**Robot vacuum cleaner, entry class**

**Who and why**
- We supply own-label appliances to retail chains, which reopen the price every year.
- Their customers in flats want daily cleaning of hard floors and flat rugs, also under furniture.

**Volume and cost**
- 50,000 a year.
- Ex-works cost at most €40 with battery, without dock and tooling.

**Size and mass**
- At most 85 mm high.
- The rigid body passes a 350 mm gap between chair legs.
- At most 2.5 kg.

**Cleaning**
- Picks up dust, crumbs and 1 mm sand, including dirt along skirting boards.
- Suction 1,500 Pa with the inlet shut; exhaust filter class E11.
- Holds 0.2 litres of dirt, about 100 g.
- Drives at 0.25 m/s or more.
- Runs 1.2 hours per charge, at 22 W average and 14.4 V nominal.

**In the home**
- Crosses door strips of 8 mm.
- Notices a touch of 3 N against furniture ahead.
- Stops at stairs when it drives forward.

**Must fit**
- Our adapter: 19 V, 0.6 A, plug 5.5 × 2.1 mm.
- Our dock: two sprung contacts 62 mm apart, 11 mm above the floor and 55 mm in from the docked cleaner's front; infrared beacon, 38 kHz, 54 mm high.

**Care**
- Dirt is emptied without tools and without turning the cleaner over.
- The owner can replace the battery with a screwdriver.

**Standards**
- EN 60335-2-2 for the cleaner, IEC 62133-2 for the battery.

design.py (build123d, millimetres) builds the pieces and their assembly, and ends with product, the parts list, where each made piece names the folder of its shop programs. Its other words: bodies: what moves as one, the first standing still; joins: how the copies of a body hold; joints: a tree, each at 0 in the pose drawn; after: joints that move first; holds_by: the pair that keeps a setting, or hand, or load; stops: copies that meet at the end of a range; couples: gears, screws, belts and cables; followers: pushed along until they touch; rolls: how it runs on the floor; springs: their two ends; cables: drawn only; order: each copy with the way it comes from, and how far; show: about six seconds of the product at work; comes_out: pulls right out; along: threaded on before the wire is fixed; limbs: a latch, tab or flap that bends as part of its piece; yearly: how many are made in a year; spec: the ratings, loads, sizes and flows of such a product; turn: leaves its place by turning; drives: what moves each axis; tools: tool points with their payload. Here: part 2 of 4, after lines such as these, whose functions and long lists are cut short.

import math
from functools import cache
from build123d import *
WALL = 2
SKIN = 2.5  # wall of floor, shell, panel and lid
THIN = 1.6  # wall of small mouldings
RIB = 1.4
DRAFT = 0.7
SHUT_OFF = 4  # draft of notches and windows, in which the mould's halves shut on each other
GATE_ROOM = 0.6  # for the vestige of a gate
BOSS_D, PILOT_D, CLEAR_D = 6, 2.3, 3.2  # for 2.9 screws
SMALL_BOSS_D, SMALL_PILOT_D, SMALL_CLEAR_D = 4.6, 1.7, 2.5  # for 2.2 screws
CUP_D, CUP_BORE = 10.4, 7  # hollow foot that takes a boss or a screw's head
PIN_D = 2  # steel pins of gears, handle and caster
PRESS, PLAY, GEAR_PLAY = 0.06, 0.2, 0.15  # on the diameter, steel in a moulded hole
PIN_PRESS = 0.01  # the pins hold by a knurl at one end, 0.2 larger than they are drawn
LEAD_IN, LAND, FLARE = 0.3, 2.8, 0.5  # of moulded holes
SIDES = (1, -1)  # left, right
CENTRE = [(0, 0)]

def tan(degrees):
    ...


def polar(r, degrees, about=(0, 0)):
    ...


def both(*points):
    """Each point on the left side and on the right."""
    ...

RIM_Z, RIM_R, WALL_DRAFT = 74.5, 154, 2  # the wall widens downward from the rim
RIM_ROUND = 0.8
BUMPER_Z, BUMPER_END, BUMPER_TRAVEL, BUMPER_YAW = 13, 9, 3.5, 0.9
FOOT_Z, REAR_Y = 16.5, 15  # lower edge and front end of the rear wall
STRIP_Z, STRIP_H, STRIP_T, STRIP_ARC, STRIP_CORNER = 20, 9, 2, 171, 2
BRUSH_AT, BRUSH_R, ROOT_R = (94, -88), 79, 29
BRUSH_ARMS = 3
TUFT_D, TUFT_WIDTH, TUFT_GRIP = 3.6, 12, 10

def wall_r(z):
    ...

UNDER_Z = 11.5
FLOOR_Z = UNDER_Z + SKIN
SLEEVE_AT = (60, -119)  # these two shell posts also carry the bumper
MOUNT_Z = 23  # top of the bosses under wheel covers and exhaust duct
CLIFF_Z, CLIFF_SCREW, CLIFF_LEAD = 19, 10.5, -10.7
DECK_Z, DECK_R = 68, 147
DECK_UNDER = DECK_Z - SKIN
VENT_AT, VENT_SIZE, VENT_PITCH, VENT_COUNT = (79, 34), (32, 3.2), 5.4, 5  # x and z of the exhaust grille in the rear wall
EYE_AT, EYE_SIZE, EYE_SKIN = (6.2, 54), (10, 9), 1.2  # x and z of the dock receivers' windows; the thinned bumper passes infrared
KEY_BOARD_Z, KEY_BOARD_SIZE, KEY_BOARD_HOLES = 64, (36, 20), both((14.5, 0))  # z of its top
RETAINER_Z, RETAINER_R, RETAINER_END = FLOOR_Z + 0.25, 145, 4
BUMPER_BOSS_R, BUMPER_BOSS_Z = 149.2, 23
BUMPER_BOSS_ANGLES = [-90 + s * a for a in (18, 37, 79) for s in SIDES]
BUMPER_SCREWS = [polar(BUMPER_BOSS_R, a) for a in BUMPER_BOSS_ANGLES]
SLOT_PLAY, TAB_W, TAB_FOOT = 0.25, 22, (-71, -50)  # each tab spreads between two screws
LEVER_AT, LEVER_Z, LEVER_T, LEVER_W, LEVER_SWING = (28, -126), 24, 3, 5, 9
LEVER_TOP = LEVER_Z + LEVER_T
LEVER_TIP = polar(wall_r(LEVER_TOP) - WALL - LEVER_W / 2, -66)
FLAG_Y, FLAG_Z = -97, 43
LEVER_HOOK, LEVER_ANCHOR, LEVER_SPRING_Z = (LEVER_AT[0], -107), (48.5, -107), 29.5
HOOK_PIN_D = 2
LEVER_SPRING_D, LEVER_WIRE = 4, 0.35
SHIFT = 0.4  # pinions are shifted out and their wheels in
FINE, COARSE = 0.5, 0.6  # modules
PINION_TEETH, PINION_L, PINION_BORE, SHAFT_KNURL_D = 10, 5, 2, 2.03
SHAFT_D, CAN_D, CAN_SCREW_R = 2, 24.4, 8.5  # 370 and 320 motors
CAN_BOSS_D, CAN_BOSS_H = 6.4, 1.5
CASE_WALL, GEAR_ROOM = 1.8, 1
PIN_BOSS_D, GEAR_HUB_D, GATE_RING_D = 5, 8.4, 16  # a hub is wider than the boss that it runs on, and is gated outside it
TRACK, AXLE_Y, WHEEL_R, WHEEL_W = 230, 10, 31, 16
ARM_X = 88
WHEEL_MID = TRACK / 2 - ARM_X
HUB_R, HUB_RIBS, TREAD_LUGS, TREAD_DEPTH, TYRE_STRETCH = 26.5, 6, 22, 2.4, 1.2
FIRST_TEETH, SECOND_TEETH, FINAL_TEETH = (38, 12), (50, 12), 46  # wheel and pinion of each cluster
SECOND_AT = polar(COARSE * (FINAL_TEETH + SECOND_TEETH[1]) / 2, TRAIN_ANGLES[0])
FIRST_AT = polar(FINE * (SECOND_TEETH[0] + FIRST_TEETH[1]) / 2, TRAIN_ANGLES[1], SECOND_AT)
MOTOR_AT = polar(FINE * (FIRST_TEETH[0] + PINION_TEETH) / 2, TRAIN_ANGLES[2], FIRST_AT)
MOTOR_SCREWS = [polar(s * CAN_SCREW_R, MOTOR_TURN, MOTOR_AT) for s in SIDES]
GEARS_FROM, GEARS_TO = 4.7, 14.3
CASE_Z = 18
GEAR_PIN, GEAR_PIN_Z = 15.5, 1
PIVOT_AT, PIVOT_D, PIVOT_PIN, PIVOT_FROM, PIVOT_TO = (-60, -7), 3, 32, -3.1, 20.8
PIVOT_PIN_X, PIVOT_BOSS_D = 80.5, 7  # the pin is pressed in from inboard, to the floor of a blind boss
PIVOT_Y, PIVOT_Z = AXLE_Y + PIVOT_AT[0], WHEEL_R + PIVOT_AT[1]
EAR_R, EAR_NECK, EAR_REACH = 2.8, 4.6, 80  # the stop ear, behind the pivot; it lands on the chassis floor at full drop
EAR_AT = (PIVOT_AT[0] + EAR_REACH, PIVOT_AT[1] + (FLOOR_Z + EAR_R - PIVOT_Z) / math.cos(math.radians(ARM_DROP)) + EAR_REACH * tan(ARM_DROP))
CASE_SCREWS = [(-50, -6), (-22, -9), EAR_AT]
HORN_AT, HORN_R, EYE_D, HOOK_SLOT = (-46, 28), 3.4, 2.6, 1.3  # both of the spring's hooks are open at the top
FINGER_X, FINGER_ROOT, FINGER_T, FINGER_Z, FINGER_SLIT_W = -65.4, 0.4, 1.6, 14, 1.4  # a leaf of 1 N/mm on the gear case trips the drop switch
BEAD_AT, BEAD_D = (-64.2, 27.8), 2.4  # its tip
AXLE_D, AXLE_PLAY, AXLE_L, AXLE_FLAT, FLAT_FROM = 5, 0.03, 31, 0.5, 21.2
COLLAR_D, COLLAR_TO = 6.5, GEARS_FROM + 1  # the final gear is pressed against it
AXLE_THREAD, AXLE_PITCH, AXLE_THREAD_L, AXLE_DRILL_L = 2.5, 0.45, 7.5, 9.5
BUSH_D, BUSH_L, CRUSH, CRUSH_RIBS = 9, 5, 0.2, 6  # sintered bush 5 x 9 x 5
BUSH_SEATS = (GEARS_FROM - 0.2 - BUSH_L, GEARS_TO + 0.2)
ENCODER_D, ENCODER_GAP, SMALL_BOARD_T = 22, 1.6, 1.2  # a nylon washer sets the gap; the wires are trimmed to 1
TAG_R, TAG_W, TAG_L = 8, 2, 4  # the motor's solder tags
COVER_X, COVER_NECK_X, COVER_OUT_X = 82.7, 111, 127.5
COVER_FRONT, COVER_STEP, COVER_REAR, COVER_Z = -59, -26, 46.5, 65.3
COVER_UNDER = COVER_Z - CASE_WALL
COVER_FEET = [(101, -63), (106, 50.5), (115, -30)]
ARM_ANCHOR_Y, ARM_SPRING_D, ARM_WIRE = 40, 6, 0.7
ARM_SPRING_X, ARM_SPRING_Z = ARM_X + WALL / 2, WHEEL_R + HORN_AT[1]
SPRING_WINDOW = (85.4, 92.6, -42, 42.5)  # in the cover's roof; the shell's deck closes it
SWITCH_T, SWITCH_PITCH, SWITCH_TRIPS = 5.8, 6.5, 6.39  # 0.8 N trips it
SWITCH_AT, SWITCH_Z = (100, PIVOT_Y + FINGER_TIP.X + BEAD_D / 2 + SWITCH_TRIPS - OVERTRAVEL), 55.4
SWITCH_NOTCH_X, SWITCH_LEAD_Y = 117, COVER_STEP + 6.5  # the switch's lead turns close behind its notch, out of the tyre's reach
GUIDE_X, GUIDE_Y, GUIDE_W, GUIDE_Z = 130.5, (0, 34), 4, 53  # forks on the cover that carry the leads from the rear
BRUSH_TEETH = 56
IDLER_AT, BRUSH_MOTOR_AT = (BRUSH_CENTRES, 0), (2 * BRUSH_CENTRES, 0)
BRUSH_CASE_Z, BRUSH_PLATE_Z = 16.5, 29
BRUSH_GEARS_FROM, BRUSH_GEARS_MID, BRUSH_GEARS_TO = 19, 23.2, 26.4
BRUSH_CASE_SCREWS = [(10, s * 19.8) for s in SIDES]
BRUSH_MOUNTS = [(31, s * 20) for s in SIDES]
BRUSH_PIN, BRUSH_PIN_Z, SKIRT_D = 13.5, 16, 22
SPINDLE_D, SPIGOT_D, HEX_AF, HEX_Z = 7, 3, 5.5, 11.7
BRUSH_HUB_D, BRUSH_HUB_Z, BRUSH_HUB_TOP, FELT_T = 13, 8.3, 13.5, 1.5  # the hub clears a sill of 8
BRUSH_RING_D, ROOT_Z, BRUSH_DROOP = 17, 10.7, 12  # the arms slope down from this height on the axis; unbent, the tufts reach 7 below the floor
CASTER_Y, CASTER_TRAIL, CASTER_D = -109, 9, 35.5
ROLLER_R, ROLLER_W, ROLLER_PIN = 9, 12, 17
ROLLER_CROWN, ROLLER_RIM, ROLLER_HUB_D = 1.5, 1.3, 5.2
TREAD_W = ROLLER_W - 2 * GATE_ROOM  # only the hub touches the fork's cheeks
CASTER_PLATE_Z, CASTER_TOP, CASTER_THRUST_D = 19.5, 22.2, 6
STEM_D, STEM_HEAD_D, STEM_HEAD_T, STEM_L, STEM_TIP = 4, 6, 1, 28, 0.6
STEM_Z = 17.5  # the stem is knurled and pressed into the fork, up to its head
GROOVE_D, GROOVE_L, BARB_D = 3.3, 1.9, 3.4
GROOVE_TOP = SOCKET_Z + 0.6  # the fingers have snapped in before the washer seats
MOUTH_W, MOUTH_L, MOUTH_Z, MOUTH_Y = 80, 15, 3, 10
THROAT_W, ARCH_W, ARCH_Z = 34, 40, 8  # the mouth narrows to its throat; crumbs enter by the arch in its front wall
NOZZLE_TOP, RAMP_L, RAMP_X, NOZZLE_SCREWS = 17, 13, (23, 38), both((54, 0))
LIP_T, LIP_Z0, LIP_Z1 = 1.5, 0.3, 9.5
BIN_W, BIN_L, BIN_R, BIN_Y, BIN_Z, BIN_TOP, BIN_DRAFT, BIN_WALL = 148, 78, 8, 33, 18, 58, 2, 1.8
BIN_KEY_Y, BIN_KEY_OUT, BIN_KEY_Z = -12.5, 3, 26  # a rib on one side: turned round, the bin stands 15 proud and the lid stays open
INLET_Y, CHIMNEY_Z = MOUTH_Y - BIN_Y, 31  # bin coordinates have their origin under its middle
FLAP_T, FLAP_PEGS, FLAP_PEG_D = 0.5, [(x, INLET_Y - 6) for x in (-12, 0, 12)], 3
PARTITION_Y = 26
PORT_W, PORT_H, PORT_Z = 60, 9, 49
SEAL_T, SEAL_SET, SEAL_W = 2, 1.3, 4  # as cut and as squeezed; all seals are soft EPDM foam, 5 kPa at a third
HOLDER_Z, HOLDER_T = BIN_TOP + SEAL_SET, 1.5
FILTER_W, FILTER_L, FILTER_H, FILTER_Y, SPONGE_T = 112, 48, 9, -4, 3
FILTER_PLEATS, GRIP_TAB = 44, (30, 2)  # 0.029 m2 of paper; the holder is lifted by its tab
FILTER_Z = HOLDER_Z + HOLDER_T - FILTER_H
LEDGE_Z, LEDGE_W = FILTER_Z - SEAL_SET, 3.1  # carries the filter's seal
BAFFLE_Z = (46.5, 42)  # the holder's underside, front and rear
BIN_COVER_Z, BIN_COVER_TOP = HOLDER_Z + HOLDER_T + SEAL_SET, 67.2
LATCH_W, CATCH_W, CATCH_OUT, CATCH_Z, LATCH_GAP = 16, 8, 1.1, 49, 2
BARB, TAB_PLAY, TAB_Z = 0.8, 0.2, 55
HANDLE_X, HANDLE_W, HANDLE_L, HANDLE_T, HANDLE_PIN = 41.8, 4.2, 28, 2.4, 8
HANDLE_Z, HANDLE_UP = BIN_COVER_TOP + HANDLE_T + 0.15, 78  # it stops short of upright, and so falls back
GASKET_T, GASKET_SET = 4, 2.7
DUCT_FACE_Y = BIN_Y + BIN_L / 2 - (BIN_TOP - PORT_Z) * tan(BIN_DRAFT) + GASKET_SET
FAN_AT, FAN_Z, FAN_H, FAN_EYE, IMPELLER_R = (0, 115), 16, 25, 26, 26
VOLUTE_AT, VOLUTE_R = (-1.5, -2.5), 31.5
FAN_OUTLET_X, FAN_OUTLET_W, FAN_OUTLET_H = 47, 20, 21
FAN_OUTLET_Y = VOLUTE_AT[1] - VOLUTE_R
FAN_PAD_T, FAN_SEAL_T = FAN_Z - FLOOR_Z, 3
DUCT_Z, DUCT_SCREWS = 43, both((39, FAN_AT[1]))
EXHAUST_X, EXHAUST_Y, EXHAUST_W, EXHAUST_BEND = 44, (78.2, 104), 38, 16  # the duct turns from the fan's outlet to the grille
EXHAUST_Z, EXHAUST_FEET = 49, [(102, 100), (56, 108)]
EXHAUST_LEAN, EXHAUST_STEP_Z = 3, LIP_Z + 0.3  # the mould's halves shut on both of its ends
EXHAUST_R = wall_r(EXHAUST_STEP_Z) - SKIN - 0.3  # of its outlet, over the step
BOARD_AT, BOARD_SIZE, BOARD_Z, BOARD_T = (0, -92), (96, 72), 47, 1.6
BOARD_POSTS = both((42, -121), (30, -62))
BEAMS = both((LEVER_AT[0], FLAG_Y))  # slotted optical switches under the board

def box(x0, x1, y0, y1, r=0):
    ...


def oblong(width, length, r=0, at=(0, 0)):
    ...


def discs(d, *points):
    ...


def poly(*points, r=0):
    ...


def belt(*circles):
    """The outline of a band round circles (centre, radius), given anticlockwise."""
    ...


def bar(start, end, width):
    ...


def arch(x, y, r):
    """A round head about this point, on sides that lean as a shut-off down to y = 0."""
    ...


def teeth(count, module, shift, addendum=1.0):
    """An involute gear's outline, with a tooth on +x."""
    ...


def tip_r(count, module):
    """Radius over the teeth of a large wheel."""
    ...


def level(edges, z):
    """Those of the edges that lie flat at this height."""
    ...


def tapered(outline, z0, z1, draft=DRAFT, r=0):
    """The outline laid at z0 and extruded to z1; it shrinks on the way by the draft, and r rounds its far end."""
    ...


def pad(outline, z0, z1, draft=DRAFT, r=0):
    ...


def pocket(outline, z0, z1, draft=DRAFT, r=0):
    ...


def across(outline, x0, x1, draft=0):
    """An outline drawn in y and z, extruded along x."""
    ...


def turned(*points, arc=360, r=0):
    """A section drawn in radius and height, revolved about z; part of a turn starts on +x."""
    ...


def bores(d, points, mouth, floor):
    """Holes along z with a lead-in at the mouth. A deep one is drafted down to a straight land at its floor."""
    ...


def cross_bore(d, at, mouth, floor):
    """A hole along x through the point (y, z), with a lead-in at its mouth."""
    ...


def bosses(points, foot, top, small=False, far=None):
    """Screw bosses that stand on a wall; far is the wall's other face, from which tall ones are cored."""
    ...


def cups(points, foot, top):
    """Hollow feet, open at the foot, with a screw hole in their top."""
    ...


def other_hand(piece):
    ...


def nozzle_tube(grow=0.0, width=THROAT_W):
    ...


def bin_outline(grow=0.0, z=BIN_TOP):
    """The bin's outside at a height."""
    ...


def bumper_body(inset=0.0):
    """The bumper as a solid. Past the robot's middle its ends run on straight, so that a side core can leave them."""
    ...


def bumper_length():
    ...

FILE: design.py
def make_bumper():
    with BuildPart() as bumper:
        add(bumper_body())
        add(bumper_body(WALL) + tapered(box(-152, 152, 50, 120), BUMPER_Z, RIM_Z, 0), mode=Mode.SUBTRACT)
        add(bumper_length(), mode=Mode.INTERSECT)
        fillet([e for e in bumper.edges().group_by(Axis.Z)[-1] if e.length > 5], RIM_ROUND)
        pane = oblong(2 * EYE_AT[0] + EYE_SIZE[0] + 8, EYE_SIZE[1] + 4, 2, (0, EYE_AT[1]))
        add(Plane.XZ * tapered(pane, DECK_R, RIM_R + 5) & bumper_body(EYE_SKIN), mode=Mode.SUBTRACT)  # thinned before the dock receivers
        for angle in BUMPER_BOSS_ANGLES:
            with Locations(Rot(0, 0, angle)):
                pad(discs(SMALL_BOSS_D + 0.2, (BUMPER_BOSS_R, 0)) + box(BUMPER_BOSS_R, wall_r(BUMPER_BOSS_Z) - 1, -RIB / 2, RIB / 2), BUMPER_BOSS_Z, RETAINER_Z + WALL)
                wall = wall_r(BUMPER_BOSS_Z) - 1.2
                pad(poly((BUMPER_BOSS_R, -2), (wall, -6), (wall, 6), (BUMPER_BOSS_R, 2)), BUMPER_BOSS_Z, BUMPER_BOSS_Z - RIB, 0)  # takes side loads
        bores(SMALL_PILOT_D, BUMPER_SCREWS, RETAINER_Z + WALL, BUMPER_BOSS_Z - 1.2)
    return bumper.part


def make_strip():
    low, high = STRIP_Z, STRIP_Z + STRIP_H
    with BuildPart() as strip:
        with BuildSketch(Plane.XZ.rotated((0, 0, -90 - STRIP_ARC / 2))):
            add(poly((wall_r(low), low), (wall_r(low) + STRIP_T, low), (wall_r(high) + STRIP_T, high), (wall_r(high), high)))
        revolve(axis=Axis.Z, revolution_arc=STRIP_ARC)
        fillet(strip.edges().sort_by(SortBy.LENGTH)[:4], STRIP_CORNER)
        fillet(strip.faces().sort_by(SortBy.AREA)[-1].edges(), 0.9)
    return strip.part


def make_retainer():
    """Flat arc under the bumper's bosses; its slotted tabs ride on two chassis posts, which end the travel both ways."""
    outer = wall_r(RETAINER_Z + WALL) - WALL - 0.25
    with BuildPart() as retainer:
        with BuildSketch():
            Circle(outer)
            Circle(RETAINER_R, mode=Mode.SUBTRACT)
            add(box(-200, 200, GATE_ROOM - outer, RETAINER_END), mode=Mode.INTERSECT)  # a flat at the front takes the gate
            tab = belt(((SLEEVE_AT[0], SLEEVE_AT[1] - SLOT_PLAY), TAB_W / 2), *[(polar(RETAINER_R + 3.5, a), 2) for a in TAB_FOOT])
            add(tab)
            mirror(tab, Plane.YZ)
            for x, y in both(SLEEVE_AT):
                add(bar((x, y - SLOT_PLAY), (x, y + SLOT_PLAY - BUMPER_TRAVEL), CUP_D + 2 * SLOT_PLAY), mode=Mode.SUBTRACT)
            add(discs(SMALL_CLEAR_D, *BUMPER_SCREWS), mode=Mode.SUBTRACT)
        extrude(amount=WALL)
    return retainer.part


def make_left_lever():
    """Origin on its pivot. The tip bears on the bumper; the flag stands in the light beam."""
    tip, hook, flag = [(x - LEVER_AT[0], y - LEVER_AT[1]) for x, y in (LEVER_TIP, LEVER_HOOK, BEAMS[0])]
    hub = BOSS_D + 3.8
    with BuildPart() as lever:
        pad(discs(hub) + bar((0, 0), tip, LEVER_W) + bar((0, 0), flag, LEVER_W), LEVER_Z, LEVER_TOP, 0)
        pad(discs(hub), LEVER_Z, FLOOR_Z + 0.1)
        pocket(discs(BOSS_D + PLAY), LEVER_TOP, FLOOR_Z, -DRAFT)
        pad(oblong(3, 1.8, 0, flag), LEVER_TOP, FLAG_Z)  # clears the beam at half of the bumper's travel
        pad(discs(HOOK_PIN_D, hook), LEVER_TOP, LEVER_SPRING_Z + 2.5)
    return lever.part


def make_right_lever():
    return other_hand(make_left_lever())


def coil(d, wire, length):
    """An extension spring: a tube for its coils and a hook at each end; the length runs between the middles of the hooks' wire."""
    r = (d - wire) / 2
    with BuildPart() as spring:
        pad(discs(d) - discs(d - 2 * wire), 2 * r - wire, length - 2 * r + wire, 0)
        for end, way in ((0, 1), (length, -1)):
            with BuildSketch(Plane.XZ):
                add(discs(d, (0, end + way * r)) - discs(d - 2 * wire, (0, end + way * r)) - box(0, d, end + way * r, end + way * d))
                add(box(-d, d, 0, length), mode=Mode.INTERSECT)
                add(box(-d / 2 + wire / 2, 0, end + way * (2 * r - wire / 2), end + way * (2 * r + wire / 2)))
            extrude(amount=wire / 3, both=True)
    return spring.part


LEVER_SEAT, EYE_SEAT = (HOOK_PIN_D + LEVER_WIRE) / 2 + 0.02, 0.68  # from the middle of a pin or an eye to the hook's wire
LEVER_SPRING_L = LEVER_ANCHOR[0] - LEVER_HOOK[0] + 2 * LEVER_SEAT
ARM_SPRING_L = ARM_ANCHOR_Y - AXLE_Y - HORN_AT[0] - 2 * EYE_SEAT


def make_lever_spring():
    return coil(LEVER_SPRING_D, LEVER_WIRE, LEVER_SPRING_L)


def make_arm_spring():
    return coil(ARM_SPRING_D, ARM_WIRE, ARM_SPRING_L)


# ================================================================ wheel modules
def arm_outline(grow=0.0):
    """The inside of the wheel's gear case."""
    return belt(((0, 0), tip_r(FINAL_TEETH, COARSE) + GEAR_ROOM + grow), (SECOND_AT, tip_r(SECOND_TEETH[0], FINE) + GEAR_ROOM + 0.6 + grow),
                (MOTOR_AT, CAN_D / 2 + 0.6 + grow), (PIVOT_AT, 3.2 + grow))


def stop_ear():
    return discs(2 * EAR_R, EAR_AT) + bar((EAR_AT[0] / 2, EAR_AT[1] / 2), EAR_AT, EAR_NECK)


def bush_seat(mouth, floor):
    """A loose bore whose ribs the bush crushes; a shoulder and the final gear keep the bush in."""
    bores(BUSH_D + 0.1, CENTRE, mouth, floor)
    ribs = [polar((BUSH_D - CRUSH) / 2 + 0.6, 360 * k / CRUSH_RIBS) for k in range(CRUSH_RIBS)]
    pad(discs(1.2, *ribs), floor, (floor + 3 * mouth) / 4)


def make_left_motor_plate():
    pins = [FIRST_AT, SECOND_AT]
    with BuildPart() as plate:
        pad(arm_outline(CASE_WALL) + stop_ear() + belt((HORN_AT, HORN_R), ((HORN_AT[0] - 4, MOTOR_AT[1] + 3), 6)), 0, WALL, 0)
        pad(arm_outline(-0.15) - arm_outline(-1.15) - discs(14, PIVOT_AT, *CASE_SCREWS[:2]), WALL, WALL + 1.2, 0)  # spigot lip
        pad(discs(PIN_BOSS_D, *pins) + discs(BUSH_D + 2 * CASE_WALL), WALL, GEARS_FROM - 0.2)
        pad(discs(BUSH_D + 2 * CASE_WALL), 0, -WALL)
        pad(discs(PIVOT_D + 2 * WALL, PIVOT_AT), 0, PIVOT_FROM)
        bush_seat(GEARS_FROM - 0.2, BUSH_SEATS[0])
        pocket(discs(AXLE_D + 1), BUSH_SEATS[0], -WALL)
        bores(PIN_D - PIN_PRESS, pins, GEARS_FROM - 0.2, GEAR_PIN_Z)
        bores(CAN_BOSS_D + 0.1, [MOTOR_AT], 0, WALL)
        pocket(discs(CLEAR_D, *MOTOR_SCREWS) + discs(SMALL_CLEAR_D, *CASE_SCREWS), 0, WALL, 0)
        pocket(discs(EYE_D, HORN_AT) + box(HORN_AT[0] - HOOK_SLOT, HORN_AT[0], HORN_AT[1], HORN_AT[1] + 2 * HORN_R), 0, WALL, 0)
        bores(PIVOT_D + PLAY, [PIVOT_AT], WALL, PIVOT_FROM)
    return plate.part


def make_right_motor_plate():
    return other_hand(make_left_motor_plate())


def finger_outline():
    """The leaf rises from a block ahead of the pivot; a round-ended slit parts it from the case."""
    back = FINGER_X + FINGER_T
    root = box(FINGER_X, PIVOT_AT[0], PIVOT_AT[1], FINGER_ROOT) - discs(FINGER_SLIT_W, (back + FINGER_SLIT_W / 2, FINGER_ROOT))
    return root + box(FINGER_X, back, FINGER_ROOT, BEAD_AT[1]) + discs(BEAD_D, BEAD_AT)


def make_left_gear_case():
    pins, floor = [FIRST_AT, SECOND_AT], CASE_Z - WALL
    with BuildPart() as case:
        pad(arm_outline(CASE_WALL), WALL, CASE_Z, r=1.5 * CASE_WALL)
        pad(stop_ear(), WALL, 11)
        pad(finger_outline(), WALL, FINGER_Z)
        pocket(arm_outline(), WALL, floor, r=CASE_WALL / 2)
        pad(discs(PIVOT_D + 2 * WALL + 1, PIVOT_AT), floor, WALL)
        pad(discs(PIVOT_D + 2 * WALL, PIVOT_AT), floor, PIVOT_TO, 0)
        bores(PIVOT_D + PLAY, [PIVOT_AT], WALL, PIVOT_TO)
        bores(PIVOT_D + PLAY, [PIVOT_AT], PIVOT_TO, PIVOT_TO - 1)
        bosses(CASE_SCREWS[:2], floor, WALL, small=True, far=CASE_Z)
        bores(SMALL_PILOT_D, [EAR_AT], WALL, 9.5)
        pad(discs(PIN_BOSS_D, *pins) + discs(BUSH_D + 2 * CASE_WALL), floor, GEARS_TO + 0.2, 0)
        pad(discs(BUSH_D + 2 * CASE_WALL), CASE_Z, PIVOT_TO, 0)
        bores(PIN_D + 0.05, pins, GEARS_TO + 0.2, GEAR_PIN_Z + GEAR_PIN + 0.5)
        bush_seat(BUSH_SEATS[1], BUSH_SEATS[1] + BUSH_L)
        pocket(discs(AXLE_D + 1), floor, PIVOT_TO, 0)
    return case.part


def make_right_gear_case():
    return other_hand(make_left_gear_case())


def make_pinion():
    with BuildPart() as pinion:
        pad(teeth(PINION_TEETH, FINE, SHIFT), 0, PINION_L, 0)
        bores(PINION_BORE, CENTRE, 0, PINION_L)
    return pinion.part


def gear_wheel(count, module, z0, z1, hub_d):
    """A moulded wheel, cored on both faces between hub and rim."""
    recess = discs(module * (count - 2.5 - 2 * SHIFT) - 2.8) - discs(hub_d)
    depth = (z1 - z0 - THIN) / 2
    with BuildPart() as wheel:
        pad(teeth(count, module, -SHIFT), z0, z1, 0)
        pocket(recess, z0, z0 + depth, 0)
        pocket(recess, z1, z1 - depth, 0)
    return wheel.part


def cluster(counts, pinion_module, wheel_span, pinion_span, ends):
    """A fine wheel and a pinion in one piece, running on a steel pin."""
    hub = max(GEAR_HUB_D, pinion_module * (counts[1] + 3) + 0.4)
    with BuildPart() as gear:
        add(gear_wheel(counts[0], FINE, *wheel_span, hub))
        pad(teeth(counts[1], pinion_module, SHIFT, 0.85), *pinion_span, 0)
        pad(discs(4), *ends, 0)
        outer = wheel_span > pinion_span
        pad(discs(hub), wheel_span[outer], ends[outer], 0)
        bores(PIN_D + GEAR_PLAY, CENTRE, *ends)
    return gear.part


FIRST_WHEEL, SECOND_WHEEL, FINAL_WHEEL = (5, 8.5), (10.5, 14), (5, 10)


def make_first_gear():
    return cluster(FIRST_TEETH, FINE, FIRST_WHEEL, (FIRST_WHEEL[1], GEARS_TO - 0.2), (GEARS_FROM, GEARS_TO))


def make_second_gear():
    return cluster(SECOND_TEETH, COARSE, SECOND_WHEEL, (GEARS_FROM + 0.2, SECOND_WHEEL[0]), (GEARS_FROM, GEARS_TO))


def make_final_gear():
    with BuildPart() as gear:
        add(gear_wheel(FINAL_TEETH, COARSE, *FINAL_WHEEL, GEAR_HUB_D))
        pad(discs(GEAR_HUB_D), FINAL_WHEEL[1], GEARS_TO)
        pad(discs(GATE_RING_D + RIB) - discs(GATE_RING_D - RIB), sum(FINAL_WHEEL) / 2, FINAL_WHEEL[0], 0)  # takes the gate, and leads the melt round
        pocket(discs(GEAR_HUB_D + 1), FINAL_WHEEL[0], COLLAR_TO, 0)
        bores(AXLE_D - PRESS, CENTRE, COLLAR_TO, GEARS_TO)  # pressed on the axle's knurl
    return gear.part


def make_axle():
    with BuildPart() as axle:
        pad(discs(AXLE_D - AXLE_PLAY), 0, AXLE_L, 0)
        chamfer(axle.edges().filter_by(GeomType.CIRCLE), LEAD_IN)
        pad(discs(COLLAR_D), GEARS_FROM, COLLAR_TO, 0)
        pocket(box(AXLE_D / 2 - AXLE_FLAT, AXLE_D, -AXLE_D, AXLE_D), FLAT_FROM, AXLE_L, 0)
        pocket(discs(AXLE_THREAD), AXLE_L, AXLE_L - AXLE_THREAD_L, 0)
        pocket(discs(AXLE_THREAD - AXLE_PITCH), AXLE_L, AXLE_L - AXLE_DRILL_L, 0)
    return axle.part


def tyre_keys():
    return discs(2.4, *[polar(HUB_R - 0.3, 360 * (k + 0.5) / HUB_RIBS) for k in range(HUB_RIBS)])


def make_hub():
    """Origin in the wheel's middle plane; the axle's end seats on the web."""
    half, seat, boss = WHEEL_W / 2, AXLE_L - WHEEL_MID, AXLE_D + 2 * WALL + 0.6
    with BuildPart() as hub:
        pad(discs(2 * HUB_R), half - 1.5, -half)
        pad(tyre_keys(), half - 1.5, -half)
        pad(discs(2 * HUB_R + 3), half - 1.5, half, 0)  # flange that the tyre lies against
        pocket(discs(2 * (HUB_R - WALL)), -half, seat)
        pocket(discs(2 * (HUB_R - WALL)), half, seat + WALL, 0, r=WALL / 2)
        with PolarLocations(0, HUB_RIBS):
            pad(box(2, HUB_R - 1, -RIB / 2, RIB / 2), seat, -3)
        pad(discs(boss), seat, FLAT_FROM - WHEEL_MID)
        fillet(level(hub.edges(), seat), WALL / 2)
        keyed = discs(AXLE_D + 0.05) - box(AXLE_D / 2 - AXLE_FLAT + 0.03, AXLE_D, -AXLE_D, AXLE_D)
        pocket(keyed, seat - LAND, seat, 0)
        pocket(keyed, seat - LAND, -half, -DRAFT)
        pocket(discs(AXLE_THREAD + 0.3), seat, half, 0)
    return hub.part


def make_tyre():
    """Two rows of staggered lugs, stretched over the hub and its keys."""
    near, far = -WHEEL_W / 2, WHEEL_W / 2 - 1.5
    middle, pitch = (near + far) / 2, 360 / TREAD_LUGS
    with BuildPart() as tyre:
        for face, start in ((near, 0), (far, pitch / 2)):
            with BuildSketch(mode=Mode.PRIVATE) as row:
                Circle(WHEEL_R)
                with PolarLocations(WHEEL_R, TREAD_LUGS, start):
                    Trapezoid(4.4, 2 * TREAD_DEPTH, 75, rotation=90, mode=Mode.SUBTRACT)
            pad(row.sketch, middle, face)
        pocket(discs(2 * HUB_R - TYRE_STRETCH), far, near)
        pocket(tyre_keys(), far, near)
    return tyre.part


@cache
def cover_body(inset=0.0):
    x0, x1, x2 = COVER_X + inset, COVER_NECK_X - inset, COVER_OUT_X - inset
    y0, y1, y2 = COVER_FRONT + inset, COVER_STEP + inset, COVER_REAR - inset
    with BuildPart() as body:
        pad(poly((x0, y0), (x1, y0), (x1, y1), (x2, y1), (x2, y2), (x0, y2), r=4 - inset), FLOOR_Z, COVER_Z - inset)
        chamfer(body.edges().group_by(Axis.Z)[-1], 1.5 - inset / 2)
    return body.part


def cover_lead_notch():
    return tapered(oblong(6, 8, 0, (SWITCH_NOTCH_X, COVER_STEP + 1.5)), COVER_Z, SWITCH_Z + 1, SHUT_OFF)


def motor_arch():
    """The motor swings in it. The core stands out through it, and so it leans on every side."""
    opening = across(arch(AXLE_Y + MOTOR_AT[0] + 2, WHEEL_R + MOTOR_AT[1] - 1, CAN_D / 2 + 2.8), 0, COVER_X + 3)
    return opening & tapered(box(COVER_X - 4, COVER_OUT_X, COVER_FRONT, COVER_REAR), FLOOR_Z, COVER_Z, SHUT_OFF)


def spring_openings():
    """The window in the roof, and the slot that opens the anchor's eye."""
    slot = box(ARM_X - 1, ARM_X + WALL + 1, ARM_ANCHOR_Y - 0.2, ARM_ANCHOR_Y + HOOK_SLOT + 0.2)
    return [tapered(box(*SPRING_WINDOW, 1), COVER_Z, COVER_UNDER), tapered(slot, COVER_UNDER, ARM_SPRING_Z, SHUT_OFF)]


def pivot_bore(side=1):
    return cross_bore(PIVOT_D - PIN_PRESS, (PIVOT_Y, PIVOT_Z), side * PIVOT_PIN_X, side * (PIVOT_PIN_X + PIVOT_PIN))


def make_left_wheel_cover():
    ear_y = AXLE_Y + EAR_AT[0]
    with BuildPart() as cover:
        add(cover_body())
        cups(COVER_FEET, FLOOR_Z, MOUNT_Z + WALL)
        for y in GUIDE_Y:
            pad(box(COVER_OUT_X - 1.5, GUIDE_X + GUIDE_W + 0.5, y - 1.2, y + 1.2), FLOOR_Z, COVER_Z - 2)
            fillet(cover.edges(Select.NEW).filter_by(lambda edge: edge.length > GUIDE_Z / 2), CASE_WALL / 2)
            pocket(oblong(GUIDE_W, 4, 0, (GUIDE_X, y)), COVER_Z, GUIDE_Z)
        boss = across(belt(((PIVOT_Y, 0), PIVOT_BOSS_D / 2 + 0.5), ((PIVOT_Y, PIVOT_Z), PIVOT_BOSS_D / 2)), 0, COVER_OUT_X)
        add(boss & tapered(box(PIVOT_PIN_X - 0.1, PIVOT_PIN_X + PIVOT_PIN + 1.3, COVER_FRONT, 0), FLOOR_Z, COVER_Z))
        add(cover_body(CASE_WALL), mode=Mode.SUBTRACT)
        add([motor_arch(), cover_lead_notch()], mode=Mode.SUBTRACT)
        pad(box(ARM_X + 5, ARM_X + 7.4, ear_y - 2.5, COVER_REAR - 1.2), COVER_UNDER, WHEEL_R + EAR_AT[1] + EAR_R - 0.04)  # upper stop
        pad(box(ARM_X, ARM_X + WALL, ARM_ANCHOR_Y - HORN_R - 0.05, COVER_REAR - 1.2), COVER_UNDER, ARM_SPRING_Z - 7)  # the spring's anchor
        add(spring_openings(), mode=Mode.SUBTRACT)
        with Locations(SWITCH_AT):
            pad(oblong(11, 3, 1), COVER_UNDER, SWITCH_Z + SWITCH_T, 0)
            pad(discs(PIN_D - 0.05, *both((SWITCH_PITCH / 2, 0))), SWITCH_Z + SWITCH_T, SWITCH_Z + 1.5, 0)
        add(pivot_bore(), mode=Mode.SUBTRACT)
        add(across(discs(EYE_D, (ARM_ANCHOR_Y, ARM_SPRING_Z)), COVER_X - 1, ARM_X + WALL + 0.5), mode=Mode.SUBTRACT)
    return cover.part


def make_right_wheel_cover():
    return other_hand(make_left_wheel_cover())


# ================================================================ side brushes
def brush_outline(grow=0.0):
    """The inside of the brush's gear case."""
    gears = tip_r(BRUSH_TEETH, FINE) + 0.8 + grow
    return belt(((0, 0), gears), (IDLER_AT, gears)) + belt((IDLER_AT, gears - 1), (BRUSH_MOTOR_AT, CAN_D / 2 + grow))


def make_brush_case():
    floor = BRUSH_CASE_Z + CASE_WALL
    with BuildPart() as case:
        pad(brush_outline(THIN), BRUSH_PLATE_Z, BRUSH_CASE_Z)
        for x, y in BRUSH_CASE_SCREWS:
            pad(discs(SMALL_BOSS_D + 0.4, (x, y)) + bar((x, y), (x, y / 2), WALL), BRUSH_PLATE_Z, BRUSH_PLATE_Z - 7)
        pocket(brush_outline(), BRUSH_PLATE_Z, floor)
        bores(SMALL_PILOT_D, BRUSH_CASE_SCREWS, BRUSH_PLATE_Z, BRUSH_PLATE_Z - 5.8)
        pad(discs(SKIRT_D) - discs(SKIRT_D - 2 * RIB), BRUSH_CASE_Z, UNDER_Z)  # centres the drive in the floor
        pad(discs(SPINDLE_D + 2 * WALL) + discs(PIN_BOSS_D, IDLER_AT), BRUSH_CASE_Z, BRUSH_HUB_TOP + FELT_T, 0)
        pad(discs(SPINDLE_D + 2 * WALL) + discs(PIN_BOSS_D, IDLER_AT), floor, BRUSH_GEARS_FROM - 0.1, 0)
        bores(SPINDLE_D + PLAY, CENTRE, BRUSH_GEARS_FROM - 0.1, BRUSH_HUB_TOP)
        bores(PIN_D - PIN_PRESS, [IDLER_AT], BRUSH_GEARS_FROM - 0.1, BRUSH_PIN_Z)
    return case.part


BRUSH_MOTOR_SCREWS = [(BRUSH_MOTOR_AT[0], s * CAN_SCREW_R) for s in SIDES]


def make_brush_plate():
    top = BRUSH_PLATE_Z + WALL
    with BuildPart() as plate:
        pad(brush_outline(THIN) + bar(*BRUSH_CASE_SCREWS, 6) + bar(*BRUSH_MOUNTS, 8), BRUSH_PLATE_Z, top, 0)
        pad(brush_outline(-0.15) - brush_outline(-1.15), BRUSH_PLATE_Z, BRUSH_PLATE_Z - 1.2, 0)  # spigot lip
        pad(discs(SPIGOT_D + 3) + discs(PIN_BOSS_D, IDLER_AT), BRUSH_PLATE_Z, BRUSH_GEARS_TO + 0.45, 0)
        for d, at in ((SPIGOT_D + PLAY, (0, 0)), (PIN_D + 0.05, IDLER_AT)):
            bores(d, [at], BRUSH_GEARS_TO + 0.45, top - 0.9)
        bores(CAN_BOSS_D + 0.1, [BRUSH_MOTOR_AT], top, BRUSH_PLATE_Z)
        pocket(discs(2.3, *BRUSH_MOTOR_SCREWS) + discs(SMALL_CLEAR_D, *BRUSH_CASE_SCREWS) + discs(CLEAR_D, *BRUSH_MOUNTS), BRUSH_PLATE_Z, top, 0)
    return plate.part


IDLER_WHEEL, SPINDLE_WHEEL = (BRUSH_GEARS_MID, BRUSH_GEARS_TO - 0.2), (BRUSH_GEARS_FROM + 0.4, BRUSH_GEARS_MID - 0.4)


def make_brush_idler():
    return cluster((BRUSH_TEETH, PINION_TEETH), FINE, IDLER_WHEEL, (BRUSH_GEARS_FROM + 0.2, BRUSH_GEARS_MID), (BRUSH_GEARS_FROM, BRUSH_GEARS_TO + 0.1))


def hexagon(across_flats):
    return poly(*[polar(across_flats / math.sqrt(3), 60 * k) for k in range(6)])


def make_brush_spindle():
    """The output gear with its two journals and the hexagon that drives the brush."""
    with BuildPart() as spindle:
        add(gear_wheel(BRUSH_TEETH, FINE, *SPINDLE_WHEEL, SPINDLE_D + 2.5))
        pad(discs(SPINDLE_D + 2.5), SPINDLE_WHEEL[0], BRUSH_GEARS_FROM, 0)
        pad(discs(SPINDLE_D), BRUSH_GEARS_FROM, BRUSH_HUB_TOP)
        pad(hexagon(HEX_AF), BRUSH_HUB_TOP, HEX_Z)
        pad(discs(SPIGOT_D + 0.1), SPINDLE_WHEEL[1], BRUSH_PLATE_Z + WALL - 1.25)
        bores(SMALL_PILOT_D, CENTRE, HEX_Z, BRUSH_GEARS_FROM + 2)
    return spindle.part


def make_felt_washer():
    with BuildPart() as washer:
        pad(discs(BRUSH_HUB_D + 1) - discs(SPINDLE_D), 0, FELT_T, 0)
    return washer.part


BRUSH_RING_Z = (BRUSH_HUB_Z, UNDER_Z - 0.5)
BRUSH_SCREW_Z = HEX_Z - 1.5


def make_brush_hub():
    with BuildPart() as hub:
        pad(discs(BRUSH_HUB_D), BRUSH_RING_Z[1], BRUSH_HUB_TOP, 0)
        pad(discs(BRUSH_HUB_D - 2), BRUSH_RING_Z[1], BRUSH_HUB_Z)
        with PolarLocations(0, BRUSH_ARMS, 60):  # keys that the arms' ring is moulded round
            pad(box(0, BRUSH_HUB_D / 2, -1, 1) & discs(BRUSH_HUB_D), BRUSH_RING_Z[1], BRUSH_RING_Z[0] + 0.8)
        pocket(hexagon(HEX_AF + 0.1), BRUSH_HUB_TOP, HEX_Z)
        pocket(discs(SMALL_CLEAR_D), BRUSH_HUB_Z, HEX_Z, 0)
        pocket(discs(6), BRUSH_HUB_Z, BRUSH_SCREW_Z, 0)
    return hub.part


def along_arm(k):
    """Origin on the brush's axis, z along the k-th arm."""
    return Pos(0, 0, ROOT_Z) * Rot(0, 0, 360 * k / BRUSH_ARMS) * Rot(0, 90 + BRUSH_DROOP, 0)

def make_brush_arms():
    widest = ROOT_Z - BRUSH_RING_D / 2 * tan(BRUSH_DROOP) - 0.1
    with BuildPart() as arms:
        pad(discs(BRUSH_RING_D), widest, BRUSH_RING_Z[1], 2)
        pad(discs(BRUSH_RING_D), widest, BRUSH_RING_Z[0], 2)
        with Locations(*[along_arm(k) for k in range(BRUSH_ARMS)]):
            add(turned((0, 7.2), (1.6, 7.2), (1.9, ROOT_R - TUFT_GRIP - 4), (TUFT_D / 2 + 1, ROOT_R - TUFT_GRIP - 1), (TUFT_D / 2 + 1, ROOT_R), (0, ROOT_R)))
            pocket(discs(TUFT_D), ROOT_R, ROOT_R - TUFT_GRIP, 0)
        add(make_brush_hub(), mode=Mode.SUBTRACT)
        pocket(discs(BRUSH_HUB_D - 4), BRUSH_HUB_Z, BRUSH_HUB_TOP, 0)
    return arms.part


# ================================================================ caster
CHEEK_X = ROLLER_W / 2 + 0.3
CHEEK_OUT = CHEEK_X + 2.8
CASTER_SKIRT_Z = 15.5


def roller_bore():
    return cross_bore(PIN_D - PIN_PRESS, (CASTER_TRAIL, ROLLER_R), CHEEK_OUT - 0.1, CHEEK_OUT - ROLLER_PIN)


def make_caster_body():
    top = CASTER_PLATE_Z + WALL
    with BuildPart() as body:
        pad(discs(CASTER_D), top, CASTER_SKIRT_Z)
        pocket(discs(CASTER_D - 2 * THIN - 0.2), CASTER_SKIRT_Z, CASTER_PLATE_Z)
        pad(discs(CASTER_THRUST_D), top, CASTER_TOP, 0)
        pad(discs(STEM_D + 2 * WALL), CASTER_PLATE_Z, STEM_Z)
        cheek = across(belt(((CASTER_TRAIL, ROLLER_R), 5.5), ((CASTER_TRAIL + 2, top), 4), ((-9.5, top), 2.5), ((-9, 13.5), 2.5)), -CASTER_D, CASTER_D)  # its nose rides up a 10 mm sill
        for side in SIDES:
            add(cheek & tapered(box(side * (CHEEK_X - 0.12), side * CHEEK_OUT, -15, 15), CASTER_PLATE_Z, 0))
        add(roller_bore(), mode=Mode.SUBTRACT)
        pocket(discs(STEM_D - PRESS), STEM_Z, CASTER_TOP, 0)
        bores(STEM_D - PRESS, CENTRE, STEM_Z, STEM_Z + 1)
    return body.part


def make_roller():
    half, edge, bore = TREAD_W / 2, ROLLER_R - ROLLER_CROWN, (PIN_D + PLAY) / 2
    with BuildPart() as roller:
        with BuildSketch(Plane.XZ):
            with BuildLine():
                ThreePointArc((edge, -half), (ROLLER_R, 0), (edge, half))
                Polyline((edge, half), (bore, half), (bore, -half), (edge, -half))
            make_face()
        revolve(axis=Axis.Z)
        for side in SIDES:
            pocket(discs(2 * (edge - ROLLER_RIM)) - discs(ROLLER_HUB_D), side * half, side * WALL / 2)
            pad(discs(ROLLER_HUB_D) - discs(2 * bore), side * half, side * ROLLER_W / 2, 0)
    return roller.part


def make_stem():
    """Origin under the head."""
    with BuildPart() as stem:
        pad(discs(STEM_HEAD_D), -STEM_HEAD_T, 0, 0)
        pad(discs(STEM_D), 0, STEM_L, 0)
        chamfer(stem.edges().group_by(Axis.Z)[0], LEAD_IN)
        chamfer(stem.edges().group_by(Axis.Z)[-1], STEM_TIP)
        pocket(discs(STEM_D + 1) - discs(GROOVE_D), GROOVE_TOP - STEM_Z, GROOVE_TOP - STEM_Z - GROOVE_L, 0)
    return stem.part


# ================================================================ air path
LIP_Y = MOUTH_L / 2 + WALL


def make_nozzle():
    """The mouth's roof rises from both ends to the throat, so that the air stays fast all the way up."""
    flange, front, nose, low = UNDER_Z - WALL, -LIP_Y - RAMP_L - 0.5, UNDER_Z - 0.6, MOUTH_Z + 1.5
    eaves = MOUTH_W / 2 + 1
    roof = poly((eaves, 0), (eaves, low), (0, low + (flange - low) * eaves / (eaves - THROAT_W / 2)), (-eaves, low), (-eaves, 0))
    under_roof = lambda lift: Pos(0, 0, lift) * (Plane.XZ * tapered(roof, -MOUTH_L, MOUTH_L, 0))
    with BuildPart() as nozzle:
        pad(box(-MOUTH_W / 2 - 20, MOUTH_W / 2 + 20, front, LIP_Y + 6.5, 6), flange, UNDER_Z, 0)
        add(across(poly((front, flange), (front + 4, flange), (front, nose)), -MOUTH_W, MOUTH_W), mode=Mode.SUBTRACT)  # the leading edge rides over sills
        pad(nozzle_tube(WALL), UNDER_Z, NOZZLE_TOP)
        pad(nozzle_tube(WALL, MOUTH_W), flange, MOUTH_Z)
        with Locations(*both(*[(x, 0) for x in RAMP_X])):  # ramps that lift the mouth over sills
            ramp = across(poly((-LIP_Y + 1, nose), (-LIP_Y + 1, MOUTH_Z), (-LIP_Y + 0.3, MOUTH_Z), (-LIP_Y - RAMP_L, nose)), -WALL, WALL)
            add(ramp & tapered(oblong(RIB, 60), nose, MOUTH_Z))
        pad(box(-MOUTH_W / 2, MOUTH_W / 2, LIP_Y + LIP_T, LIP_Y + LIP_T + RIB), flange, flange - 3, 0)  # backs the scraper lip
        mouth = tapered(nozzle_tube(0, MOUTH_W), MOUTH_Z, NOZZLE_TOP) & under_roof(0)
        add(mouth.fillet(WALL / 2, mouth.edges().filter_by(lambda edge: edge.bounding_box().min.Z > low)), mode=Mode.SUBTRACT)
        pocket(nozzle_tube(), MOUTH_Z, NOZZLE_TOP)
        pocket(box(-ARCH_W / 2, ARCH_W / 2, -LIP_Y - 1, 0), MOUTH_Z, ARCH_Z)
        for side in SIDES:  # cored above the roof
            core = tapered(box(side * (THROAT_W / 2 + 2 * WALL), side * MOUTH_W / 2, -MOUTH_L / 2, MOUTH_L / 2, 2), UNDER_Z + WALL, MOUTH_Z) - under_roof(WALL)
            add(core.fillet(WALL / 2, core.edges().filter_by(lambda edge: edge.bounding_box().max.Z < UNDER_Z)), mode=Mode.SUBTRACT)
        pocket(discs(SMALL_CLEAR_D, *NOZZLE_SCREWS), flange, UNDER_Z, 0)
    return nozzle.part


def make_scraper_lip():
    with BuildPart() as lip:
        pad(box(-MOUTH_W / 2, MOUTH_W / 2, LIP_Z0, LIP_Z1, 0.8), 0, LIP_T, 0)
    return lip.part


def make_inlet_gasket():
    with BuildPart() as gasket:
        pad(nozzle_tube(WALL + 0.2 + SEAL_W) - nozzle_tube(WALL + 0.2), 0, GASKET_T, 0)
    return gasket.part


def port_outline(grow=0.0):
    return oblong(PORT_W + 2 * grow, PORT_H + 2 * grow, 1.5 + grow / 2)


def bin_port():
    return Plane((0, 0, PORT_Z), x_dir=(1, 0, 0), z_dir=(0, 1, 0)) * tapered(port_outline(), BIN_L / 2 + 30, BIN_L / 2 - 4, 0)


def make_bin():
    floor = BIN_Z + BIN_WALL
    with BuildPart() as tub:
        pad(bin_outline(), BIN_TOP, BIN_Z, BIN_DRAFT, r=1.5 * BIN_WALL)
        pad(box(0, BIN_W / 2 + BIN_KEY_OUT, BIN_KEY_Y - 1, BIN_KEY_Y + 1), BIN_TOP, BIN_KEY_Z)
        pad(oblong(BIN_W + 2 * CATCH_OUT, CATCH_W), BIN_TOP, CATCH_Z)  # catches for the cover's latches
        rooms = tapered(bin_outline(-BIN_WALL), BIN_TOP, floor, BIN_DRAFT) - tapered(oblong(BIN_W + 10, 1.2, 0, (0, PARTITION_Y)), BIN_TOP, floor, -DRAFT)
        for room in rooms.solids():  # for the dirt, and behind the partition for the clean air
            room = room.fillet(BIN_WALL, room.edges().filter_by(lambda edge: abs(edge.center().Y - PARTITION_Y) < 1.2 and edge.bounding_box().size.Z > 1))
            add(room.fillet(BIN_WALL / 2, level(room.edges(), floor)), mode=Mode.SUBTRACT)
        with Locations((0, INLET_Y)):  # the inlet chimney keeps the dirt from falling back
            pad(nozzle_tube(0.5 + BIN_WALL), floor, CHIMNEY_Z)
            fillet(level(tub.edges(Select.LAST), floor), BIN_WALL / 2)
            pocket(nozzle_tube(0.5), BIN_Z, CHIMNEY_Z - BIN_WALL, r=BIN_WALL / 2)
            pocket(box(0.5 - THROAT_W / 2, THROAT_W / 2 - 0.5, -2.5, MOUTH_L / 2, 1.5), CHIMNEY_Z - 1.5 * BIN_WALL, CHIMNEY_Z, 0)
        pad(discs(FLAP_PEG_D - 0.1, *FLAP_PEGS), CHIMNEY_Z, CHIMNEY_Z + 2.5, 0)
        add(bin_port(), mode=Mode.SUBTRACT)
    return tub.part


def make_flap():
    """Located on three pegs and glued along its root."""
    with BuildPart() as flap:
        pad(box(-THROAT_W / 2 - 2, THROAT_W / 2 + 2, -MOUTH_L / 2 - 2.5, MOUTH_L / 2 + 2, 1.5), 0, FLAP_T, 0)
        pocket(discs(FLAP_PEG_D, *[(x, y - INLET_Y) for x, y in FLAP_PEGS]), 0, FLAP_T, 0)
    return flap.part


def clean_air_slot():
    return box(12 - BIN_W / 2, BIN_W / 2 - 12, PARTITION_Y + SEAL_W / 2, BIN_L / 2 - SEAL_W, 2)


def make_bin_seal():
    with BuildPart() as seal:
        pad(bin_outline(), 0, SEAL_T, 0)
        pocket(box(SEAL_W - BIN_W / 2, BIN_W / 2 - SEAL_W, SEAL_W - BIN_L / 2, PARTITION_Y - SEAL_W / 2, BIN_R - SEAL_W) + clean_air_slot(), 0, SEAL_T, 0)
    return seal.part


def filter_outline(grow=0.0):
    return oblong(FILTER_W + 2 * grow, FILTER_L + 2 * grow, max(2 + grow, 1), (0, FILTER_Y))


def make_filter_holder():
    """A tray in the bin's mouth. Air strikes its sloping underside and turns up through the grille at the rear."""
    top, front, bay = HOLDER_Z + HOLDER_T, FILTER_Y - FILTER_L / 2 - 2, FILTER_W / 4 - LEDGE_W / 2
    above = lambda lift: across(poly((front - 2, BAFFLE_Z[0] + lift), (0, BAFFLE_Z[1] + lift), (BIN_L, BAFFLE_Z[1] + lift), (BIN_L, top), (front - 2, top)), -BIN_W, BIN_W)
    with BuildPart() as holder:
        pad(bin_outline() + oblong(GRIP_TAB[0], 2 * GRIP_TAB[1], 1.5, (0, -BIN_L / 2)) - clean_air_slot(), HOLDER_Z, top, 0)
        pad(filter_outline(0.3 + HOLDER_T), HOLDER_Z, LEDGE_Z - HOLDER_T, r=HOLDER_T)
        fillet(level(holder.edges(Select.LAST), HOLDER_Z), HOLDER_T / 2)
        add(tapered(filter_outline(HOLDER_T - LEDGE_W), LEDGE_Z - HOLDER_T, BAFFLE_Z[1]) & above(0))
        fillet(level(holder.edges(Select.LAST), LEDGE_Z - HOLDER_T), HOLDER_T / 2)
        pocket(filter_outline(0.3), top, LEDGE_Z, r=HOLDER_T / 2)
        trough = tapered(filter_outline(-LEDGE_W), LEDGE_Z, BAFFLE_Z[1]) & above(HOLDER_T)
        add(trough.fillet(HOLDER_T / 2, trough.edges().filter_by(lambda edge: edge.bounding_box().max.Z < LEDGE_Z - 1)), mode=Mode.SUBTRACT)
        with Locations((0, FILTER_Y)):
            with GridLocations(bay, 0, 3, 1):  # ribs under the sponge
                add(tapered(oblong(1.1, FILTER_L - 2 * LEDGE_W + 1.5), FILTER_Z - SPONGE_T, BAFFLE_Z[1], -DRAFT) & above(0.7).moved(Pos(0, -FILTER_Y)))
        with Locations((0, FILTER_Y + FILTER_L / 2 - 11.5)):
            with GridLocations(bay, 0, 4, 1):
                pocket(oblong(bay - 5, 14, 2), BAFFLE_Z[1], BAFFLE_Z[1] + HOLDER_T, 0)
    return holder.part


def make_sponge():
    with BuildPart() as sponge:
        pad(filter_outline(-LEDGE_W - 0.1), 0, SPONGE_T, 0)
    return sponge.part


def make_filter_seal():
    with BuildPart() as seal:
        pad(filter_outline() - filter_outline(-LEDGE_W), 0, SEAL_T, 0)
    return seal.part


LATCH_X = BIN_W / 2 + LATCH_GAP


def latch_window(side):
    """The steel that forms a latch's barb comes down through this window; it leans on the three sides that shut on the core."""
    blade = tapered(box(side * (BIN_W / 2 + CATCH_OUT - BARB - 0.1), side * BIN_W, -CATCH_W / 2 - 0.2, CATCH_W / 2 + 0.2), CATCH_Z, BIN_COVER_TOP, -SHUT_OFF)
    return blade & tapered(oblong(2 * (LATCH_X + 0.5), LATCH_W), BIN_COVER_TOP, CATCH_Z)


def lug_bore(side):
    """Blind: its floor ends the pressing of the handle's pin."""
    return cross_bore(PIN_D + PLAY, (0, HANDLE_Z), side * (HANDLE_X - 0.3), side * (HANDLE_X + HANDLE_W - HANDLE_PIN - 0.1))


def make_bin_cover():
    roof = BIN_COVER_TOP - THIN
    with BuildPart() as cover:
        pad(bin_outline() + oblong(2 * (LATCH_X + THIN), LATCH_W) + oblong(BIN_W - 30, BIN_L + 2 * (THIN + TAB_PLAY), 1) + oblong(BIN_W + 2 * (THIN + TAB_PLAY), BIN_L - 22, 1), roof, BIN_COVER_TOP, 0)
        pad(bin_outline() - bin_outline(-BIN_WALL), roof, BIN_COVER_Z)
        for side in SIDES:
            pad(box(side * LATCH_X, side * (LATCH_X + THIN), -LATCH_W / 2, LATCH_W / 2), roof, CATCH_Z - 3.5)
            barb = poly((side * (LATCH_X + 0.5), CATCH_Z), (side * (BIN_W / 2 + CATCH_OUT - BARB), CATCH_Z), (side * (BIN_W / 2 + CATCH_OUT - BARB), CATCH_Z - 0.6), (side * (LATCH_X + 0.5), CATCH_Z - 3.2))
            add(Plane.XZ * tapered(barb, -CATCH_W / 2, CATCH_W / 2, 0))
            pad(oblong(BIN_WALL, LATCH_W, 0, (side * (BIN_W / 2 - BIN_WALL), 0)), roof, BIN_COVER_Z)  # the rim steps in round the window
            add(latch_window(side), mode=Mode.SUBTRACT)
            for x, y in both((BIN_W / 2 - 22, side * (BIN_L / 2 + TAB_PLAY + THIN / 2))):  # tabs that centre cover, holder and bin
                pad(oblong(12, THIN, 0, (x, y)), roof, TAB_Z)
                pad(oblong(12, WALL, 0, (x, y - side * 1)), roof, BIN_COVER_Z)
            for y, x in both((BIN_L / 2 - 17, side * (BIN_W / 2 + TAB_PLAY + THIN / 2))):
                pad(oblong(THIN, 10, 0, (x, y)), roof, TAB_Z)
                pad(oblong(WALL, 10, 0, (x - side * 1, y)), roof, BIN_COVER_Z)
            pad(oblong(1.2, FILTER_L - 4, 0, (side * (FILTER_W / 2 - 1.1), FILTER_Y)), roof, FILTER_Z + FILTER_H)  # these ribs press the filter on its seal
            for x, y in both((FILTER_W / 6, FILTER_Y + side * (FILTER_L / 2 - 1))):
                pad(oblong(6, 1.2, 0, (x, y)), roof, FILTER_Z + FILTER_H)
            pad(box(side * (HANDLE_X - 4.9), side * (HANDLE_X - 0.3), -3.5, 3.5, 0.6), BIN_COVER_TOP, HANDLE_Z + HANDLE_T)
            add(lug_bore(side), mode=Mode.SUBTRACT)
    return cover.part


def handle_bore(side):
    return cross_bore(PIN_D - PIN_PRESS, (0, 0), side * (HANDLE_X + HANDLE_W), side * HANDLE_X)


def make_handle():
    """Origin on its axis (x). It lies on a pip; raised, its slanted heels meet the cover."""
    outer, heel = HANDLE_X + HANDLE_W, HANDLE_Z - BIN_COVER_TOP
    with BuildPart() as handle:
        pad(box(-outer, outer, -20, HANDLE_L, 9) - box(-HANDLE_X, HANDLE_X, -30, HANDLE_L - 6, 5), 0, HANDLE_T, 0)
        split(bisect_by=Plane.XY.rotated((-HANDLE_UP, 0, 0)).offset(-heel))
        for side in SIDES:
            add(across(discs(2 * HANDLE_T) & box(-5, 5, -5, 0), side * HANDLE_X, side * outer))
            add(handle_bore(side), mode=Mode.SUBTRACT)
        pad(discs(2.4, (0, HANDLE_L - 3)), 0, -heel, 0)
    return handle.part


def make_outlet_gasket():
    with BuildPart() as gasket:
        pad(port_outline(SEAL_W) - port_outline(), 0, GASKET_T, 0)
    return gasket.part


DUCT_FACE = Plane((0, DUCT_FACE_Y - FAN_AT[1], PORT_Z), x_dir=(1, 0, 0), z_dir=(0, -1, tan(BIN_DRAFT)))  # parallel to the bin's rear wall


def duct_plan(grow=0.0):
    front = DUCT_FACE_Y - FAN_AT[1]
    return belt(((0, 0), FAN_EYE / 2 + 2 + grow), ((1.2 - PORT_W / 2, front - 2), 2 + grow), ((PORT_W / 2 - 1.2, front - 2), 2 + grow))


def duct_room():
    """The air way, which a side core leaves toward the bin."""
    front, low, high = DUCT_FACE_Y - FAN_AT[1], PORT_Z - PORT_H / 2, PORT_Z + PORT_H / 2
    rise = 70 * tan(DRAFT)
    room = tapered(duct_plan(), low - 1, high + 1, 0) & across(poly((front - 5, low), (front + 65, low + rise), (front + 65, high - rise), (front - 5, high)), -PORT_W, PORT_W)
    return room.fillet(WALL / 2, room.edges().filter_by(Axis.Z, reverse=True))


def make_fan_duct():
    """Origin under the fan's axis. Its two screws also clamp the fan."""
    front, screws = DUCT_FACE_Y - FAN_AT[1], [(x, y - FAN_AT[1]) for x, y in DUCT_SCREWS]
    flange = box(-PORT_W / 2 - SEAL_W, PORT_W / 2 + SEAL_W, front - 2, front + 2.4)
    with BuildPart() as duct:
        pad(duct_plan(WALL), DUCT_Z, PORT_Z + PORT_H / 2 + THIN, r=1.5 * THIN)
        pad(bar(*screws, 8) + discs(FAN_EYE + 14), DUCT_Z, DUCT_Z + WALL, 0)
        pad(flange, DUCT_Z, PORT_Z + PORT_H / 2 + SEAL_W)
        pad(flange, DUCT_Z, PORT_Z - PORT_H / 2 - SEAL_W)
        split(bisect_by=DUCT_FACE, keep=Keep.BOTTOM)
        add(duct_room(), mode=Mode.SUBTRACT)
        pocket(discs(FAN_EYE) + discs(CLEAR_D, *screws), DUCT_Z, PORT_Z - 2, 0)
    return duct.part


def make_fan_seal():
    with BuildPart() as seal:
        pad(discs(FAN_EYE + 13) - discs(FAN_EYE + 1), 0, FAN_SEAL_T, 0)
    return seal.part


def make_fan_pad():
    with BuildPart() as cushion:
        pad(discs(2 * VOLUTE_R - 6) - discs(2 * VOLUTE_R - 24), 0, FAN_PAD_T, 0)
    return cushion.part


def exhaust_hood(inset=0.0):
    x0, x1, x2 = EXHAUST_X + inset, VENT_AT[0] - EXHAUST_W / 2 + inset, VENT_AT[0] + EXHAUST_W / 2 - inset
    y0, y1, bend = EXHAUST_Y[0] + inset, EXHAUST_Y[1] - inset, EXHAUST_BEND - 0.6 * inset
    hood = tapered(poly((0, y0), (x2 - bend, y0), (x2, y0 + bend), (x2, RIM_R), (x1, RIM_R), (x1, y1), (0, y1)), FLOOR_Z, EXHAUST_Z - inset)
    hood &= tapered(box(x0, 200, 0, 200), FLOOR_Z, EXHAUST_Z, EXHAUST_LEAN)
    hood = hood.fillet(2 * THIN - inset, hood.edges().filter_by(lambda edge: edge.bounding_box().size.Z > 1))
    return hood.fillet(1.5 * THIN - inset, level(hood.edges(), EXHAUST_Z - inset))


def exhaust_room():
    """The duct ends 0.3 short of the chassis' lip and of the shell's rear wall."""
    lip_r = wall_r(FOOT_Z) - SKIN - THIN - 0.6
    return tapered(discs(2 * lip_r), EXHAUST_STEP_Z, FLOOR_Z, EXHAUST_LEAN) + tapered(discs(2 * EXHAUST_R), EXHAUST_STEP_Z, DECK_UNDER, EXHAUST_LEAN)


def make_exhaust_duct():
    """A hood on the chassis floor, open toward the fan and toward the grille."""
    y = FAN_AT[1] + FAN_OUTLET_Y
    with BuildPart() as duct:
        add(exhaust_hood() & exhaust_room())
        cups(EXHAUST_FEET, FLOOR_Z, MOUNT_Z + WALL)
        add(exhaust_hood(THIN), mode=Mode.SUBTRACT)
        pocket(box(EXHAUST_X - 1, EXHAUST_X + 5, y - 0.5, y + FAN_OUTLET_W + 0.5), FLOOR_Z, FAN_Z + FAN_OUTLET_H + 0.2)
    return duct.part


# ================================================================ bare boards
BOARD_HOLES = [(x - BOARD_AT[0], y - BOARD_AT[1]) for x, y in BOARD_POSTS]
CLIFF_BOARD_BOX = (-13, 14, -5, 5)


def make_main_board():
    with BuildPart() as board:
        pad(oblong(*BOARD_SIZE, 3) - discs(CLEAR_D, *BOARD_HOLES), 0, BOARD_T, 0)
    return board.part


def make_button_board():
    with BuildPart() as board:
        pad(oblong(*KEY_BOARD_SIZE, 2) - discs(SMALL_CLEAR_D, *KEY_BOARD_HOLES), 0, BOARD_T, 0)
    return board.part


def make_cliff_board():
    with BuildPart() as board:
        pad(box(*CLIFF_BOARD_BOX, 1) - discs(SMALL_CLEAR_D, (CLIFF_SCREW, 0)), 0, SMALL_BOARD_T, 0)
    return board.part


def make_encoder_board():
    with BuildPart() as board:
        pad(discs(ENCODER_D) - discs(CAN_BOSS_D + 0.6) - discs(TAG_W + 0.2, *both((TAG_R, 0))), 0, SMALL_BOARD_T, 0)
    return board.part


# ================================================================ bought parts
@cache
def screw(d, length, head_d, head_h, pointed):
    """Pan head with a cross recess; origin under the head, the shank toward -z."""
    tip = (0.3, 0.8 * d) if pointed else (0.38 * d, 0.12 * d)
    with BuildPart() as part:
        add(turned((0, -length), (tip[0], -length), (d / 2, tip[1] - length), (d / 2, 0), (head_d / 2, 0), (head_d / 2, 0.55 * head_h), (0.32 * head_d, head_h), (0, head_h)))
        pocket(oblong(0.5 * head_d, 0.13 * head_d) + oblong(0.13 * head_d, 0.5 * head_d), head_h, 0.35 * head_h, 0)
    return part.part


def ring(outside, bore, height, edge=0.0):
    with BuildPart() as part:
        pad(discs(outside) - discs(bore) if bore else discs(outside), 0, height, 0)
        if edge:
            chamfer(part.edges().filter_by(GeomType.CIRCLE), edge)
    return part.part


def dowel(d, length):
    return ring(d, 0, length, d / 10)
